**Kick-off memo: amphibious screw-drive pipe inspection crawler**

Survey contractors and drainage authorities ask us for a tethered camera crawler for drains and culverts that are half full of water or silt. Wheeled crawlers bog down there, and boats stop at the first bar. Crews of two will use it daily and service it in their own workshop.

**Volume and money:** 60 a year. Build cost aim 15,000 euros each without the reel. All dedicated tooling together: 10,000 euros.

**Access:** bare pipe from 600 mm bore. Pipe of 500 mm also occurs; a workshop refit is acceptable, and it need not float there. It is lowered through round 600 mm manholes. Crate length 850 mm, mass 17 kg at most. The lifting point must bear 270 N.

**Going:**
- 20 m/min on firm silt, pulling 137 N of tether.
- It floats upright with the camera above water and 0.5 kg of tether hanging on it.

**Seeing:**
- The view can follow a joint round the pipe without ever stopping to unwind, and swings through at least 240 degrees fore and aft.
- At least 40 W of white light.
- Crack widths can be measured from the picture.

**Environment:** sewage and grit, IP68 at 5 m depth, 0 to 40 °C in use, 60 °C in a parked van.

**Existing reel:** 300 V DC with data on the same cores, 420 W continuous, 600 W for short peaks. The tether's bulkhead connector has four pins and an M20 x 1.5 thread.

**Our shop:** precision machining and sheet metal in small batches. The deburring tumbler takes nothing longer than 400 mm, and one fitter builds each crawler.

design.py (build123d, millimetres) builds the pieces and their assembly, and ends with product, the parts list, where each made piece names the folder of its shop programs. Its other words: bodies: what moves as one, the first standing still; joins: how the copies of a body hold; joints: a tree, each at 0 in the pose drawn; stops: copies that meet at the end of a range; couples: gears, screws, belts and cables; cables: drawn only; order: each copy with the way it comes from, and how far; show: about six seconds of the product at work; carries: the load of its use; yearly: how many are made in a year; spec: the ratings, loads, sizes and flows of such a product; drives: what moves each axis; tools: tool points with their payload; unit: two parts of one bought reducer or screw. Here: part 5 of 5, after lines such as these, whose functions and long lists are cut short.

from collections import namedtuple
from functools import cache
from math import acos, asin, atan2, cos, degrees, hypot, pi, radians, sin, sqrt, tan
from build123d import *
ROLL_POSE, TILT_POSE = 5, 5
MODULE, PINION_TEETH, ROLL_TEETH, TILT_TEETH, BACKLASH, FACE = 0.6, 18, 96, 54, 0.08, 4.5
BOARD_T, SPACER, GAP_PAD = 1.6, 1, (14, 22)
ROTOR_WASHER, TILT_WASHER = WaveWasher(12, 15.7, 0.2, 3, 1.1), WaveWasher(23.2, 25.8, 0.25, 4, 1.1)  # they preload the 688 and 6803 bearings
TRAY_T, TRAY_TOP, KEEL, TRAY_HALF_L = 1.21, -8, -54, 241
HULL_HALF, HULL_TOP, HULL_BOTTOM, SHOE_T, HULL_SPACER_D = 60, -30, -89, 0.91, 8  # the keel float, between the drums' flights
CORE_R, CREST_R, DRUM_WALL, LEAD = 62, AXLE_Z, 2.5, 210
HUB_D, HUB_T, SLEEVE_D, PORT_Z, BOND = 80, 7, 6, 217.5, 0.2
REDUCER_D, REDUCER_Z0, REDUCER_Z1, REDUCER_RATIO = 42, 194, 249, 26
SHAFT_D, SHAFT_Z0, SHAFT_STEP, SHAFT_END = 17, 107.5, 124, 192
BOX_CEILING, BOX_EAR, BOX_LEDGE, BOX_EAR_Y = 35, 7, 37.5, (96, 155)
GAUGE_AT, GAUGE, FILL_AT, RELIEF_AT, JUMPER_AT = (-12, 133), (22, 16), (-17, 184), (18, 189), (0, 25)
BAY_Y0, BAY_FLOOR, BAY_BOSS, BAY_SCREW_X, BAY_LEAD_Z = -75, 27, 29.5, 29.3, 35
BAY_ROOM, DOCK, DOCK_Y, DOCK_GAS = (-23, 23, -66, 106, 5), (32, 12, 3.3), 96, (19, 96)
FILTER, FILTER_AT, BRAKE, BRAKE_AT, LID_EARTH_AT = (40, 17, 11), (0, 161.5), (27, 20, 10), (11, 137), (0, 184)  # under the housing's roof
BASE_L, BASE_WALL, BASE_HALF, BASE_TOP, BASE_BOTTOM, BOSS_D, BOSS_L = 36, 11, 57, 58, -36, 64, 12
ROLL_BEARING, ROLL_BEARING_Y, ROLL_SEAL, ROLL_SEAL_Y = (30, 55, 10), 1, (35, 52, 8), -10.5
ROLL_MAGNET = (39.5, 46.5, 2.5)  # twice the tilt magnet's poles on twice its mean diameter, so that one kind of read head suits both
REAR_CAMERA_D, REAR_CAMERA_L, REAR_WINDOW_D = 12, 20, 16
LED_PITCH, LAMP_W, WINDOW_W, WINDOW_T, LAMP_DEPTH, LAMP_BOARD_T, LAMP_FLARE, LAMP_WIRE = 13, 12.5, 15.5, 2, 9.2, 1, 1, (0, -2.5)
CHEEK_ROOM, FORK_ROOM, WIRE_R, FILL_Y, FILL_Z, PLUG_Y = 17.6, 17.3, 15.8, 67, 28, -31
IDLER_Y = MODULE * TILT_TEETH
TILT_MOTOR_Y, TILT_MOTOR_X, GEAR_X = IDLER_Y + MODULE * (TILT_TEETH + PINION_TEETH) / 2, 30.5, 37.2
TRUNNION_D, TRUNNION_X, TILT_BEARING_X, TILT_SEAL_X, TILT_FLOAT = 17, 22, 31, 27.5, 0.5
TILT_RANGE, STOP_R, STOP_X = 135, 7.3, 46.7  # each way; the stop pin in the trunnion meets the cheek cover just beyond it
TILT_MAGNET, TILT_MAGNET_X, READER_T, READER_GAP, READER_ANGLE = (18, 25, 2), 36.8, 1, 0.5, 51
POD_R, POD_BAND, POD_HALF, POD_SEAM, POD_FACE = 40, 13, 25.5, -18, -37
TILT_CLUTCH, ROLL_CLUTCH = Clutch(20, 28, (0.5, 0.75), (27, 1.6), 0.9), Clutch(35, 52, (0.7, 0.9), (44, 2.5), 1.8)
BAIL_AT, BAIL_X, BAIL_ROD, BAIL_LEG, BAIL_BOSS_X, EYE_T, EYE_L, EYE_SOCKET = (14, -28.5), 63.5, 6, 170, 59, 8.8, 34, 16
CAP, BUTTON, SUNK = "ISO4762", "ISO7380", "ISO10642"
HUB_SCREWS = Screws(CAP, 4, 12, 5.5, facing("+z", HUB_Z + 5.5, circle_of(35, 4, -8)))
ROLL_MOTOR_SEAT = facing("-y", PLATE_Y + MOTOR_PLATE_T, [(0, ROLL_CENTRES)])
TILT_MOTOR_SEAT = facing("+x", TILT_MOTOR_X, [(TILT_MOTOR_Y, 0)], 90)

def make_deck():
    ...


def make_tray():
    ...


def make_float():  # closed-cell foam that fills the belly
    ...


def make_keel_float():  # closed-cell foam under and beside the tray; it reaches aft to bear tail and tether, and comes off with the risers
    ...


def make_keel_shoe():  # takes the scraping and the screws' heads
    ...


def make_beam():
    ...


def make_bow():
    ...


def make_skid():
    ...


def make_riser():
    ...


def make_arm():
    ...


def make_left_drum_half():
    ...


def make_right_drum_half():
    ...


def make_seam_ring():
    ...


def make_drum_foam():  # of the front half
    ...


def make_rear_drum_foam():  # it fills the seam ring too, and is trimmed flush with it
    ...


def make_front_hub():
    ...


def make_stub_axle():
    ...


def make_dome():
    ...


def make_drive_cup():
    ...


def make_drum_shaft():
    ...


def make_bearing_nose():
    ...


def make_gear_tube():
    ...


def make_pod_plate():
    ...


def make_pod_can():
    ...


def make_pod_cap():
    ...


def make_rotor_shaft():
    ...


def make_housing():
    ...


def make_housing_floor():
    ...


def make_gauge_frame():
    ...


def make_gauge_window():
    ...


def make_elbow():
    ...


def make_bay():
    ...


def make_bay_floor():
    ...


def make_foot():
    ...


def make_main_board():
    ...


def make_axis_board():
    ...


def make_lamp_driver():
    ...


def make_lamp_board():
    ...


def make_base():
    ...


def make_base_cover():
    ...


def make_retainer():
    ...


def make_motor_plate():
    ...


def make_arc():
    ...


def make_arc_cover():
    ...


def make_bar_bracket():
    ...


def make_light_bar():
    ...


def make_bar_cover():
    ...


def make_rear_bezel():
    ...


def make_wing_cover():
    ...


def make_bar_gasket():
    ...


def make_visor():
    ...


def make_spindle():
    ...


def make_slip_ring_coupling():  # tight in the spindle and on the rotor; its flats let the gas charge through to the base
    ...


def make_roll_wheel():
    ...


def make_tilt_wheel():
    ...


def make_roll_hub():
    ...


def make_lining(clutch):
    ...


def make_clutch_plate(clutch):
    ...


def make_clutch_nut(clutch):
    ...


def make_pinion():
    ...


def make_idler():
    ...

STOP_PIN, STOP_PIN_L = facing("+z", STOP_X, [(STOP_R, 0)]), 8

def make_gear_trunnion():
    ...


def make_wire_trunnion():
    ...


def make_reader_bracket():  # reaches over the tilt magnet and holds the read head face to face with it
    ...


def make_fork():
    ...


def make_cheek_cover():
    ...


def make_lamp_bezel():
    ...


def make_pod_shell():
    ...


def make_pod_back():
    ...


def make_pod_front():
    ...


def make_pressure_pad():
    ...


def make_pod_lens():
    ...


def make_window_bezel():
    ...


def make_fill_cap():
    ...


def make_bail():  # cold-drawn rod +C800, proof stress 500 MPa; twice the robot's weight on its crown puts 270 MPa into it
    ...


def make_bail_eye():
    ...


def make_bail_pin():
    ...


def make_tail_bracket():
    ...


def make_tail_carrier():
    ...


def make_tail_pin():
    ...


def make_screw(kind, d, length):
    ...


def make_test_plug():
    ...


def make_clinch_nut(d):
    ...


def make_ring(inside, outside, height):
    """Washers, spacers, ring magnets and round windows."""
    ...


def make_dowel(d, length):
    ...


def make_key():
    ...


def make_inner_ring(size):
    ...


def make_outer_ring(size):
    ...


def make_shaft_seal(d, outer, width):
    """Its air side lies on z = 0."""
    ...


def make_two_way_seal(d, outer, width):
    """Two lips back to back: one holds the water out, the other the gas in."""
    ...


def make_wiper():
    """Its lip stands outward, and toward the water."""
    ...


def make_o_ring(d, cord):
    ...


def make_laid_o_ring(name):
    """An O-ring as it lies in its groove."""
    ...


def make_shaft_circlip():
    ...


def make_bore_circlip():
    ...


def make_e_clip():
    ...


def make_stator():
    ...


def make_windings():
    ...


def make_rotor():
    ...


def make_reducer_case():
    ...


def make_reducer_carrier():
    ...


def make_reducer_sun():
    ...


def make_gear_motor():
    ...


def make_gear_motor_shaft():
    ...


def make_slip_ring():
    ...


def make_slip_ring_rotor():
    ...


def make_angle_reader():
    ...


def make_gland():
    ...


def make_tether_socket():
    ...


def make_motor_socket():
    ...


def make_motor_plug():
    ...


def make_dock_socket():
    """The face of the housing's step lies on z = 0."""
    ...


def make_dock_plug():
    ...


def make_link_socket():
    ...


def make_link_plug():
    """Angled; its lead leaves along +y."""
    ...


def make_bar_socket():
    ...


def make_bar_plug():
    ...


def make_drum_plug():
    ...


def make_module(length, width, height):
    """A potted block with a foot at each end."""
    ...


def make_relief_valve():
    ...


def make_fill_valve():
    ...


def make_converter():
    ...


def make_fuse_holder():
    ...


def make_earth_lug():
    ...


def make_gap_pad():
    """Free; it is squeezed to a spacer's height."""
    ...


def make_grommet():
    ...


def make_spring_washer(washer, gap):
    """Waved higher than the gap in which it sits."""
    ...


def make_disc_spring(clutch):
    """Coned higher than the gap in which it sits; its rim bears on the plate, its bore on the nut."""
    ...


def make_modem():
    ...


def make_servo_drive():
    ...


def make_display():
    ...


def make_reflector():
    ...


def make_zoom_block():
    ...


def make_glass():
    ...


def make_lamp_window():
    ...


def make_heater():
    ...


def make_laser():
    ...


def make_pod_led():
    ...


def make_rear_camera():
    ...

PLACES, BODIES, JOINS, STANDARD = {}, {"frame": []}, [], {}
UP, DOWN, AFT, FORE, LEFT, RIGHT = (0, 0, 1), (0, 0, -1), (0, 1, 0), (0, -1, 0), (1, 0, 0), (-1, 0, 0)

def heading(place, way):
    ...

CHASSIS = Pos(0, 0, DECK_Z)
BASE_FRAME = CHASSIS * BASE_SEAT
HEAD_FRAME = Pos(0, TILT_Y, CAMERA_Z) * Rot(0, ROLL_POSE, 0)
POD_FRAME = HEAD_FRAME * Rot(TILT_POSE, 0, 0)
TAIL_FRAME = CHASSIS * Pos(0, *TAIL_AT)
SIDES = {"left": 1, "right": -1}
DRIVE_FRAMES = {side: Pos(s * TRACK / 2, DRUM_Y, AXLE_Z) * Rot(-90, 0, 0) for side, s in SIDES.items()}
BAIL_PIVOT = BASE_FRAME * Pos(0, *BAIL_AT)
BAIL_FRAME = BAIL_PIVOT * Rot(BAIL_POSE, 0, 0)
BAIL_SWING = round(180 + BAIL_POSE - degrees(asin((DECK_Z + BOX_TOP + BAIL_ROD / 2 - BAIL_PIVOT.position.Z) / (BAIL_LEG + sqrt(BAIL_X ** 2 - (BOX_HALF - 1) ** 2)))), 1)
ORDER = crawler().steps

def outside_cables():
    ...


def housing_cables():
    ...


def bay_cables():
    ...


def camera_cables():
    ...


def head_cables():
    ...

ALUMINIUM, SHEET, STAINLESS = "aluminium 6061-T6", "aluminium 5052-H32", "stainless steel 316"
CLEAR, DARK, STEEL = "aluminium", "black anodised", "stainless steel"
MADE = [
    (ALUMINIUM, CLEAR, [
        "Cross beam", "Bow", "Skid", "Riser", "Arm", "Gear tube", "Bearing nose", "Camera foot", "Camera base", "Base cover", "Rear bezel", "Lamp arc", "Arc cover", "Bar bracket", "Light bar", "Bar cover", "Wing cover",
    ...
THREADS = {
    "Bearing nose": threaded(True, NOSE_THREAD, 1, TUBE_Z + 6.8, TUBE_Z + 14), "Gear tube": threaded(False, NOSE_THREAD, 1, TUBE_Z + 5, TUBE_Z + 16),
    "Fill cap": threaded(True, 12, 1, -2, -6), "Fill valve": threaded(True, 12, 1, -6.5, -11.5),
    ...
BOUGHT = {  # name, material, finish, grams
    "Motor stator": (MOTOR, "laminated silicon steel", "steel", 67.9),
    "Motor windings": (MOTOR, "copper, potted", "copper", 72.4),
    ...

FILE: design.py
def pieces():
    listed = {name: {"bought": size} for name, size in STANDARD.items()}
    listed |= {name: {"bought": size, "material": STAINLESS, "finish": STEEL} for name, size in STANDARD.items() if size.startswith(("ISO", "DIN", "CLINCH"))}
    listed |= {name: {"folder": name.lower().replace(" ", "_"), "material": material, "finish": finish} for material, finish, names in MADE for name in names}
    listed |= {name: dict(zip(("bought", "material", "finish", "grams"), entry)) for name, entry in BOUGHT.items()}
    for name in ("Shaft circlip", "Bore circlip", "Spring washer", "Tilt spring washer", "Tilt disc spring", "Roll disc spring"):
        listed[name]["flexible"] = True
    for name, threads in THREADS.items():
        listed[name]["threads"] = threads
    return listed


def copies(name, piece):
    return [piece.moved(place) for place in PLACES[name]]


def hinge(name, on_body, moves, frame, axis, **more):
    return {"name": name, "type": "hinge", "on": on_body, "moves": moves, "at": list(frame.position), "axis": heading(frame, axis), **more}


if __name__ == "__main__":
    assembly = Compound(children=[
        *copies("Deck", make_deck()),  # Deck
        *copies("Cross beam", make_beam()),  # Cross beam
        *copies("Riser", make_riser()),  # Riser
        *copies("Bow", make_bow()),  # Bow
        *copies("Tail bracket", make_tail_bracket()),  # Tail bracket
        *copies("Rear housing", make_housing()),  # Rear housing
        *copies("Gauge window", make_gauge_window()),  # Gauge window
        *copies("Gauge frame", make_gauge_frame()),  # Gauge frame
        *copies("Fill cap", make_fill_cap()),  # Fill cap
        *copies("Elbow", make_elbow()),  # Elbow
        *copies("Housing floor", make_housing_floor()),  # Housing floor
        *copies("Camera foot", make_foot()),  # Camera foot
        *copies("Bay floor", make_bay_floor()),  # Bay floor
        *copies("Main board", make_main_board()),  # Main board
        *copies("Bay", make_bay()),  # Bay
        *copies("Camera base", make_base()),  # Camera base
        *copies("Bearing retainer", make_retainer()),  # Bearing retainer
        *copies("Lamp arc", make_arc()),  # Lamp arc
        *copies("Lamp board", make_lamp_board()),  # Lamp board
        *copies("Arc cover", make_arc_cover()),  # Arc cover
        *copies("Fork", make_fork()),  # Fork
        *copies("Pod front", make_pod_front()),  # Pod front
        *copies("Window bezel", make_window_bezel()),  # Window bezel
        *copies("Pod lens", make_pod_lens()),  # Pod lens
        *copies("Pressure pad", make_pressure_pad()),  # Pressure pad
        *copies("Pod shell", make_pod_shell()),  # Pod shell
        *copies("Pod back", make_pod_back()),  # Pod back
        *copies("Gear trunnion", make_gear_trunnion()),  # Gear trunnion
        *copies("Wire trunnion", make_wire_trunnion()),  # Wire trunnion
        *copies("Tilt wheel", make_tilt_wheel()),  # Tilt wheel
        *copies("Tilt lining", make_lining(TILT_CLUTCH)),  # Tilt lining
        *copies("Tilt clutch plate", make_clutch_plate(TILT_CLUTCH)),  # Tilt clutch plate
        *copies("Tilt clutch nut", make_clutch_nut(TILT_CLUTCH)),  # Tilt clutch nut
        *copies("Reader bracket", make_reader_bracket()),  # Reader bracket
        *copies("Pinion", make_pinion()),  # Pinion
        *copies("Idler", make_idler()),  # Idler
        *copies("Axis board", make_axis_board()),  # Axis board
        *copies("Lamp bezel", make_lamp_bezel()),  # Lamp bezel
        *copies("Cheek cover", make_cheek_cover()),  # Cheek cover
        *copies("Spindle", make_spindle()),  # Spindle
        *copies("Slip ring coupling", make_slip_ring_coupling()),  # Slip ring coupling
        *copies("Roll wheel", make_roll_wheel()),  # Roll wheel
        *copies("Roll hub", make_roll_hub()),  # Roll hub
        *copies("Roll lining", make_lining(ROLL_CLUTCH)),  # Roll lining
        *copies("Roll clutch plate", make_clutch_plate(ROLL_CLUTCH)),  # Roll clutch plate
        *copies("Roll clutch nut", make_clutch_nut(ROLL_CLUTCH)),  # Roll clutch nut
        *copies("Motor plate", make_motor_plate()),  # Motor plate
        *copies("Lamp driver", make_lamp_driver()),  # Lamp driver
        *copies("Base cover", make_base_cover()),  # Base cover
        *copies("Light bar", make_light_bar()),  # Light bar
        *copies("Rear bezel", make_rear_bezel()),  # Rear bezel
        *copies("Bar cover", make_bar_cover()),  # Bar cover
        *copies("Wing cover", make_wing_cover()),  # Wing cover
        *copies("Bar gasket", make_bar_gasket()),  # Bar gasket
        *copies("Visor", make_visor()),  # Visor
        *copies("Bar bracket", make_bar_bracket()),  # Bar bracket
        *copies("Belly tray", make_tray()),  # Belly tray
        *copies("Float", make_float()),  # Float
        *copies("Keel float", make_keel_float()),  # Keel float
        *copies("Keel shoe", make_keel_shoe()),  # Keel shoe
        *copies("Skid", make_skid()),  # Skid
        *copies("Arm", make_arm()),  # Arm
        *copies("Gear tube", make_gear_tube()),  # Gear tube
        *copies("Pod can", make_pod_can()),  # Pod can
        *copies("Pod plate", make_pod_plate()),  # Pod plate
        *copies("Drum shaft", make_drum_shaft()),  # Drum shaft
        *copies("Bearing nose", make_bearing_nose()),  # Bearing nose
        *copies("Rotor shaft", make_rotor_shaft()),  # Rotor shaft
        *copies("Pod cap", make_pod_cap()),  # Pod cap
        *copies("Drive cup", make_drive_cup()),  # Drive cup
        *copies("Left drum half", make_left_drum_half()),  # Left drum half
        *copies("Seam ring", make_seam_ring()),  # Seam ring
        *copies("Front hub", make_front_hub()),  # Front hub
        *copies("Dome", make_dome()),  # Dome
        *copies("Stub axle", make_stub_axle()),  # Stub axle
        *copies("Right drum half", make_right_drum_half()),  # Right drum half
        *copies("Bail", make_bail()),  # Bail
        *copies("Bail eye", make_bail_eye()),  # Bail eye
        *copies("Bail pin", make_bail_pin()),  # Bail pin
        *copies("Tail carrier", make_tail_carrier()),  # Tail carrier
        *copies("Tail pin", make_tail_pin()),  # Tail pin
        *copies("Pressure display", make_display()),  # Pressure display
        *copies("Fill valve", make_fill_valve()),  # Fill valve
        *copies("Relief valve", make_relief_valve()),  # Relief valve
        *copies("Gland", make_gland()),  # Gland
        *copies("Converter", make_converter()),  # Converter
        *copies("Modem", make_modem()),  # Modem
        *copies("Fuse holder", make_fuse_holder()),  # Fuse holder
        *copies("Toothed lock washer", make_ring(3.2, 6, 0.4)),  # Toothed lock washer
        *copies("Earth lug", make_earth_lug()),  # Earth lug
        *copies("Gap pad", make_gap_pad()),  # Gap pad
        *copies("Motor drive", make_servo_drive()),  # Motor drive
        *copies("Black gland", make_gland()),  # Black gland
        *copies("Reflector", make_reflector()),  # Reflector
        *copies("Lamp window", make_lamp_window()),  # Lamp window
        *copies("Camera glass", make_glass()),  # Camera glass
        *copies("Window heater", make_heater()),  # Window heater
        *copies("Pod LED", make_pod_led()),  # Pod LED
        *copies("Laser window", make_ring(0, 6, 4)),  # Laser window
        *copies("Laser", make_laser()),  # Laser
        *copies("Zoom camera", make_zoom_block()),  # Zoom camera
        *copies("Stop pin", make_dowel(3, STOP_PIN_L)),  # Stop pin
        *copies("Tilt magnet", make_ring(*TILT_MAGNET)),  # Tilt magnet
        *copies("Angle reader", make_angle_reader()),  # Angle reader
        *copies("Gear motor", make_gear_motor()),  # Gear motor
        *copies("Gear motor shaft", make_gear_motor_shaft()),  # Gear motor shaft
        *copies("Board spacer", make_ring(2.2, 4, SPACER)),  # Board spacer
        *copies("Test plug", make_test_plug()),  # Test plug
        *copies("Roll magnet", make_ring(*ROLL_MAGNET)),  # Roll magnet
        *copies("Grommet", make_grommet()),  # Grommet
        *copies("Slip ring", make_slip_ring()),  # Slip ring
        *copies("Slip ring rotor", make_slip_ring_rotor()),  # Slip ring rotor
        *copies("Rear camera", make_rear_camera()),  # Rear camera
        *copies("Rear window", make_ring(0, REAR_WINDOW_D, WINDOW_T)),  # Rear window
        *copies("Motor stator", make_stator()),  # Motor stator
        *copies("Motor windings", make_windings()),  # Motor windings
        *copies("Reducer", make_reducer_case()),  # Reducer
        *copies("Reducer carrier", make_reducer_carrier()),  # Reducer carrier
        *copies("Reducer sun", make_reducer_sun()),  # Reducer sun
        *copies("Key", make_key()),  # Key
        *copies("Shaft circlip", make_shaft_circlip()),  # Shaft circlip
        *copies("Bore circlip", make_bore_circlip()),  # Bore circlip
        *copies("Drum seal", make_shaft_seal(SHAFT_D, 30, 7)),  # Drum seal
        *copies("Motor rotor", make_rotor()),  # Motor rotor
        *copies("Shaft washer", make_ring(4.3, 18, 2)),  # Shaft washer

        *copies("Tether socket", make_tether_socket()),  # Tether socket
        *copies("E-clip", make_e_clip()),  # E-clip
        *copies("Roll seal", make_two_way_seal(*ROLL_SEAL)),  # Roll seal
        *copies("Tilt seal", make_two_way_seal(TRUNNION_D, 23, 3)),  # Tilt seal
        *copies("Wiper", make_wiper()),  # Wiper
        *copies("Spring washer", make_spring_washer(ROTOR_WASHER, 0.7)),  # Spring washer
        *copies("Tilt spring washer", make_spring_washer(TILT_WASHER, TILT_FLOAT)),  # Tilt spring washer
        *copies("Tilt disc spring", make_disc_spring(TILT_CLUTCH)),  # Tilt disc spring
        *copies("Roll disc spring", make_disc_spring(ROLL_CLUTCH)),  # Roll disc spring
        *copies("Keel spacer", make_ring(4.3, HULL_SPACER_D, KEEL - HULL_BOTTOM)),  # Keel spacer
        *copies("Hub sleeve", make_ring(4.3, SLEEVE_D, HUB_SCREWS.grip)),  # Hub sleeve
        *copies("Chafe sleeve", make_ring(6, 7.6, 8)),  # Chafe sleeve
        *copies("Drum foam", make_drum_foam()),  # Drum foam
        *copies("Rear drum foam", make_rear_drum_foam()),  # Rear drum foam
        *copies("Drum plug", make_drum_plug()),  # Drum plug
        *copies("Line filter", make_module(*FILTER)),  # Line filter
        *copies("Brake clamp", make_module(*BRAKE)),  # Brake clamp
        *copies("Motor socket", make_motor_socket()),  # Motor socket
        *copies("Motor plug", make_motor_plug()),  # Motor plug
        *copies("Dock socket", make_dock_socket()),  # Dock socket
        *copies("Dock plug", make_dock_plug()),  # Dock plug
        *copies("Link socket", make_link_socket()),  # Link socket
        *copies("Link plug", make_link_plug()),  # Link plug
        *copies("Bar socket", make_bar_socket()),  # Bar socket
        *copies("Bar plug", make_bar_plug()),  # Bar plug
        *copies("Dowel 2.5x6", make_dowel(2.5, 6)),  # Dowel 2.5x6
        *copies("Dowel 3x8", make_dowel(3, 8)),  # Dowel 3x8
        *copies("Dowel 3x10", make_dowel(3, 10)),  # Dowel 3x10
        *copies("Dowel 3x12", make_dowel(3, 12)),  # Dowel 3x12
        *copies("Dowel 4x12", make_dowel(4, 12)),  # Dowel 4x12
        *copies("Bearing CRB3010 inner ring", make_inner_ring("CRB3010")),  # Bearing CRB3010 inner ring
        *copies("Bearing CRB3010 outer ring", make_outer_ring("CRB3010")),  # Bearing CRB3010 outer ring
        *copies("Bearing 6803 inner ring", make_inner_ring("6803")),  # Bearing 6803 inner ring
        *copies("Bearing 6803 outer ring", make_outer_ring("6803")),  # Bearing 6803 outer ring
        *copies("Bearing 6003 inner ring", make_inner_ring("6003")),  # Bearing 6003 inner ring
        *copies("Bearing 6003 outer ring", make_outer_ring("6003")),  # Bearing 6003 outer ring
        *copies("Bearing 688 inner ring", make_inner_ring("688")),  # Bearing 688 inner ring
        *copies("Bearing 688 outer ring", make_outer_ring("688")),  # Bearing 688 outer ring
        *copies("Bearing 6001 inner ring", make_inner_ring("6001")),  # Bearing 6001 inner ring
        *copies("Bearing 6001 outer ring", make_outer_ring("6001")),  # Bearing 6001 outer ring
        *copies("Housing O-ring", make_laid_o_ring("Housing")),  # Housing O-ring
        *copies("Bay O-ring", make_laid_o_ring("Bay")),  # Bay O-ring
        *copies("Dock O-ring", make_laid_o_ring("Dock")),  # Dock O-ring
        *copies("Lamp O-ring", make_laid_o_ring("Lamp")),  # Lamp O-ring
        *copies("Camera O-ring", make_laid_o_ring("Camera")),  # Camera O-ring
        *copies("Cheek O-ring", make_laid_o_ring("Cheek")),  # Cheek O-ring
        *copies("Base O-ring", make_laid_o_ring("Base")),  # Base O-ring
        *copies("O-ring 5x1.5", make_o_ring(5, 1.5)),  # O-ring 5x1.5
        *copies("O-ring 8x1.5", make_o_ring(8, 1.5)),  # O-ring 8x1.5
        *copies("O-ring 11.5x1.5", make_o_ring(11.5, 1.5)),  # O-ring 11.5x1.5
        *copies("O-ring 12x1.5", make_o_ring(12, 1.5)),  # O-ring 12x1.5
        *copies("O-ring 13x1", make_o_ring(13, 1)),  # O-ring 13x1
        *copies("O-ring 14.5x1.5", make_o_ring(14.5, 1.5)),  # O-ring 14.5x1.5
        *copies("O-ring 15x1", make_o_ring(15, 1)),  # O-ring 15x1
        *copies("O-ring 24x1.5", make_o_ring(24, 1.5)),  # O-ring 24x1.5
        *copies("O-ring 30x1.5", make_o_ring(30, 1.5)),  # O-ring 30x1.5
        *copies("O-ring 44.5x1.5", make_o_ring(44.5, 1.5)),  # O-ring 44.5x1.5
        *copies("O-ring 62x1.5", make_o_ring(62, 1.5)),  # O-ring 62x1.5
        *copies("O-ring 63x1.5", make_o_ring(63, 1.5)),  # O-ring 63x1.5
        *copies("Button screw M2.5x5", make_screw(BUTTON, 2.5, 5)),  # Button screw M2.5x5
        *copies("Button screw M2.5x10", make_screw(BUTTON, 2.5, 10)),  # Button screw M2.5x10
        *copies("Button screw M3x4", make_screw(BUTTON, 3, 4)),  # Button screw M3x4
        *copies("Button screw M3x6", make_screw(BUTTON, 3, 6)),  # Button screw M3x6
        *copies("Button screw M3x8", make_screw(BUTTON, 3, 8)),  # Button screw M3x8
        *copies("Button screw M3x12", make_screw(BUTTON, 3, 12)),  # Button screw M3x12
        *copies("Button screw M4x40", make_screw(BUTTON, 4, 40)),  # Button screw M4x40
        *copies("Cap screw M2x4", make_screw(CAP, 2, 4)),  # Cap screw M2x4
        *copies("Cap screw M2x5", make_screw(CAP, 2, 5)),  # Cap screw M2x5
        *copies("Cap screw M2x6", make_screw(CAP, 2, 6)),  # Cap screw M2x6
        *copies("Cap screw M2.5x6", make_screw(CAP, 2.5, 6)),  # Cap screw M2.5x6
        *copies("Cap screw M2.5x8", make_screw(CAP, 2.5, 8)),  # Cap screw M2.5x8
        *copies("Cap screw M2.5x10", make_screw(CAP, 2.5, 10)),  # Cap screw M2.5x10
        *copies("Cap screw M2.5x20", make_screw(CAP, 2.5, 20)),  # Cap screw M2.5x20
        *copies("Cap screw M3x6", make_screw(CAP, 3, 6)),  # Cap screw M3x6
        *copies("Cap screw M3x8", make_screw(CAP, 3, 8)),  # Cap screw M3x8
        *copies("Cap screw M3x12", make_screw(CAP, 3, 12)),  # Cap screw M3x12
        *copies("Cap screw M3x14", make_screw(CAP, 3, 14)),  # Cap screw M3x14
        *copies("Cap screw M3x16", make_screw(CAP, 3, 16)),  # Cap screw M3x16
        *copies("Cap screw M3x20", make_screw(CAP, 3, 20)),  # Cap screw M3x20
        *copies("Cap screw M3x25", make_screw(CAP, 3, 25)),  # Cap screw M3x25
        *copies("Cap screw M3x35", make_screw(CAP, 3, 35)),  # Cap screw M3x35
        *copies("Cap screw M4x10", make_screw(CAP, 4, 10)),  # Cap screw M4x10
        *copies("Cap screw M4x12", make_screw(CAP, 4, 12)),  # Cap screw M4x12
        *copies("Cap screw M4x16", make_screw(CAP, 4, 16)),  # Cap screw M4x16
        *copies("Cap screw M4x30", make_screw(CAP, 4, 30)),  # Cap screw M4x30
        *copies("Cap screw M5x10", make_screw(CAP, 5, 10)),  # Cap screw M5x10
        *copies("Cap screw M5x12", make_screw(CAP, 5, 12)),  # Cap screw M5x12
        *copies("Cap screw M5x20", make_screw(CAP, 5, 20)),  # Cap screw M5x20
        *copies("Cap screw M5x25", make_screw(CAP, 5, 25)),  # Cap screw M5x25
        *copies("Countersunk screw M2.5x6", make_screw(SUNK, 2.5, 6)),  # Countersunk screw M2.5x6
        *copies("Countersunk screw M3x10", make_screw(SUNK, 3, 10)),  # Countersunk screw M3x10
        *copies("Countersunk screw M3x12", make_screw(SUNK, 3, 12)),  # Countersunk screw M3x12
        *copies("Clinch nut M4", make_clinch_nut(4)),  # Clinch nut M4
        *copies("Clinch nut M3", make_clinch_nut(3)),  # Clinch nut M3
    ])

DRUM_TORQUE, DRUM_PEAK, DRUM_SPEED = 7.5, 11.3, 360 * 26000 / LEAD / 60  # the reducer's ratings; 26 m a minute
CAMERA_TORQUE, CAMERA_SPEED, MESH = 0.3, 144, 0.9  # at the gear motor; one spur stage's efficiency
ROLL_RATIO, TILT_RATIO = ROLL_TEETH / PINION_TEETH, TILT_TEETH / PINION_TEETH
GAS_WAYS = [  # from under each fill valve to the far rooms that it charges
    (CHASSIS * Pos(*FILL_AT, BOX_CEILING - 6), CHASSIS * Pos(10, BAY_ROOM[2] + 3, BAY_LEAD_Z)),
    (HEAD_FRAME * Pos(0, FILL_Y, 11), BASE_FRAME * Pos(42, BASE_WALL + 6, 10)),
    (HEAD_FRAME * Pos(0, FILL_Y, 11), POD_FRAME * Pos(0, POD_SEAM + 4, 22))]

product = {
    "name": "Amphibious screw-drive pipe inspection crawler",
    "yearly": 60,
    "pieces": pieces(),
    "bodies": BODIES,
    "joins": JOINS,
    "joints": [
        *[hinge(f"{side} {part}", "frame", f"{side} {part}", frame, UP) for side, frame in DRIVE_FRAMES.items() for part in ("drum", "rotor")],
        hinge("roll", "frame", "fork", HEAD_FRAME, AFT),
        hinge("roll pinion", "frame", "roll pinion", BASE_FRAME * ROLL_MOTOR_SEAT[0], DOWN),
        hinge("tilt", "fork", "pod", HEAD_FRAME, LEFT, range=[-TILT_RANGE - TILT_POSE, TILT_RANGE - TILT_POSE]),
        hinge("idler", "fork", "idler", HEAD_FRAME * Pos(GEAR_X, IDLER_Y, 0), LEFT),
        hinge("tilt pinion", "fork", "tilt pinion", HEAD_FRAME * TILT_MOTOR_SEAT[0], UP),
        hinge("bail", "frame", "bail", BAIL_PIVOT, RIGHT, range=[0, BAIL_SWING], holds_by="hand"),
        hinge("tail", "frame", "tail", TAIL_FRAME, LEFT, range=[0, 90], holds_by="load")],
    "stops": [
        {"joint": "bail", "at": 0, "between": ["Bail-1", "Riser-1"]},
        {"joint": "bail", "at": BAIL_SWING, "between": ["Bail-1", "Bay-1"]},
        {"joint": "tail", "at": 0, "between": ["Tail carrier-1", "Tail bracket-1"]},
        {"joint": "tail", "at": 90, "between": ["Tail carrier-1", "Tail bracket-1"]}],
    "couples": [
        *[{"follows": f"{side} rotor", "drive": f"{side} drum", "ratio": REDUCER_RATIO, "between": [f"Reducer sun-{k}", f"Reducer carrier-{k}"], "unit": True} for k, side in enumerate(SIDES, 1)],
        {"follows": "roll pinion", "drive": "roll", "ratio": -ROLL_RATIO, "between": ["Pinion-2", "Roll wheel-1"]},
        {"follows": "idler", "drive": "tilt", "ratio": -1, "between": ["Idler-1", "Tilt wheel-1"]},
        {"follows": "tilt pinion", "drive": "idler", "ratio": -TILT_RATIO, "between": ["Pinion-1", "Idler-1"]}],
    "drives": [
        *[{"joint": f"{side} drum", "by": [f"Motor stator-{k}", f"Motor rotor-{k}"], "rated": DRUM_TORQUE, "peak": DRUM_PEAK, "speed": round(DRUM_SPEED)} for k, side in enumerate(SIDES, 1)],
        *[{"joint": joint, "by": [f"Gear motor-{k}", f"Gear motor shaft-{k}"], "rated": round(CAMERA_TORQUE * ratio * MESH ** stages, 2), "peak": clutch.torque, "speed": round(CAMERA_SPEED / ratio)}
          for joint, k, ratio, stages, clutch in (("tilt", 1, TILT_RATIO, 2, TILT_CLUTCH), ("roll", 2, ROLL_RATIO, 1, ROLL_CLUTCH))]],
    "tools": [{"on": "Pod front-1", "at": list((POD_FRAME * Pos(0, POD_FACE, 0)).position), "payload_kg": 0}],
    # Rails
    #   300 V, 1.4 A, 1.8 A at peak: reel, behind its latching emergency stop, by tether, socket, jumper and a 3.15 A fuse to the line filter.
    #     Its chokes feed the converter and keep the carrier off it; its coupler, on the tether's side of the chokes, feeds the modem.
    #     The tether's earth core is bonded to the socket's shell, and by the jumper to the lugs on the housing's floor and lid.
    #   48 V, 7.5 A, 10.6 A at peak: converter of 12.5 A, by two cores of 1.5 mm2 to the dock, and by four of 0.75 mm2 on to the main board; from there by a 6.3 A fuse to each motor drive,
    #     and by a 2 A fuse and the black link to the lamp driver. The brake clamp holds it under 54 V when the drums are stopped or dragged.
    #   12 V, 1.6 A: main board, by a 0.5 A fuse to the modem; by a 2 A fuse and the black link to the roll axis board, and by the slip ring to the tilt axis board.
    #   3.3 V, 0.1 A: a regulator on the main board and on each axis board, for controllers, sensors, read heads, display and lasers.
    # Loads
    #   Drum motors, 5.9 A at peak torque, and their Hall sensors: a motor drive each, by dock, elbow plug and orange lead. Each drive has its own bus and enable lead;
    #     the watchdog resets the controller, and a pull-down then holds the enable low until a new command comes.
    #     A jumper parts the watchdog from the reset line while the controller is flashed or debugged.
    #   Roll motor, 0.4 A, its absolute read head, the rear camera, the lamp driver's three dimming lines and the camera's gas pressure: roll axis board.
    #   Tilt motor, 0.4 A, and its absolute read head: tilt axis board, which ends the bus; also zoom camera, lasers and heater, through the wire trunnion.
    #   Lamps, three strings at 700 mA: lamp driver; the head's by the slip ring, with 4 LEDs in the fork and, through the wire trunnion, 4 in the pod;
    #     the arc's 8; and by the bar's plug its 8 with the 2 at the rear.
    #   Video, zoom and focus: an Ethernet pair from each camera, the front one by wire trunnion, tilt axis board and slip ring, the rear one by the bar's plug;
    #     both by roll axis board, black link and dock to the modem.
    "cables": [*outside_cables(), *housing_cables(), *bay_cables(), *camera_cables(), *head_cables()],
    "order": ORDER,
    "show": [
        {"light": True, "seconds": 0.3},
        {"move": {"left drum": 540, "right drum": -540}, "seconds": 2, "steady": True},
        {"move": {"tilt": -95}, "seconds": 1},
        {"move": {"roll": 360}, "seconds": 2},
        {"move": {"tilt": 45}, "seconds": 1},
        {"move": {"left drum": 900, "right drum": -900, "tilt": 0}, "seconds": 1.4, "steady": True}],
    "carries": [{"on": ["Tether socket-1"], "newtons": 137, "way": AFT}],
    # It draws 420 W at the drives' rating and 530 W at their peak. The bail bears twice its weight.
    "spec": {"size": [768, 450, None], "grams": 15000, "ip": 68, "volts": 300, "watts": 420, "hot": {"Window heater-1": 40}, "mates": [["Tail carrier-1", "M20x1.5"]],
             "loads": [{"on": "Bail-1", "newtons": 270, "way": heading(BAIL_FRAME, FORE), "at": list((BAIL_FRAME * Pos(0, -BAIL_LEG - BAIL_X, 0)).position)}],
             "flows": [{"of": "nitrogen", "bar": 0.8, "in": list(valve.position), "out": list(room.position), "bore": 1} for valve, room in GAS_WAYS]},
}
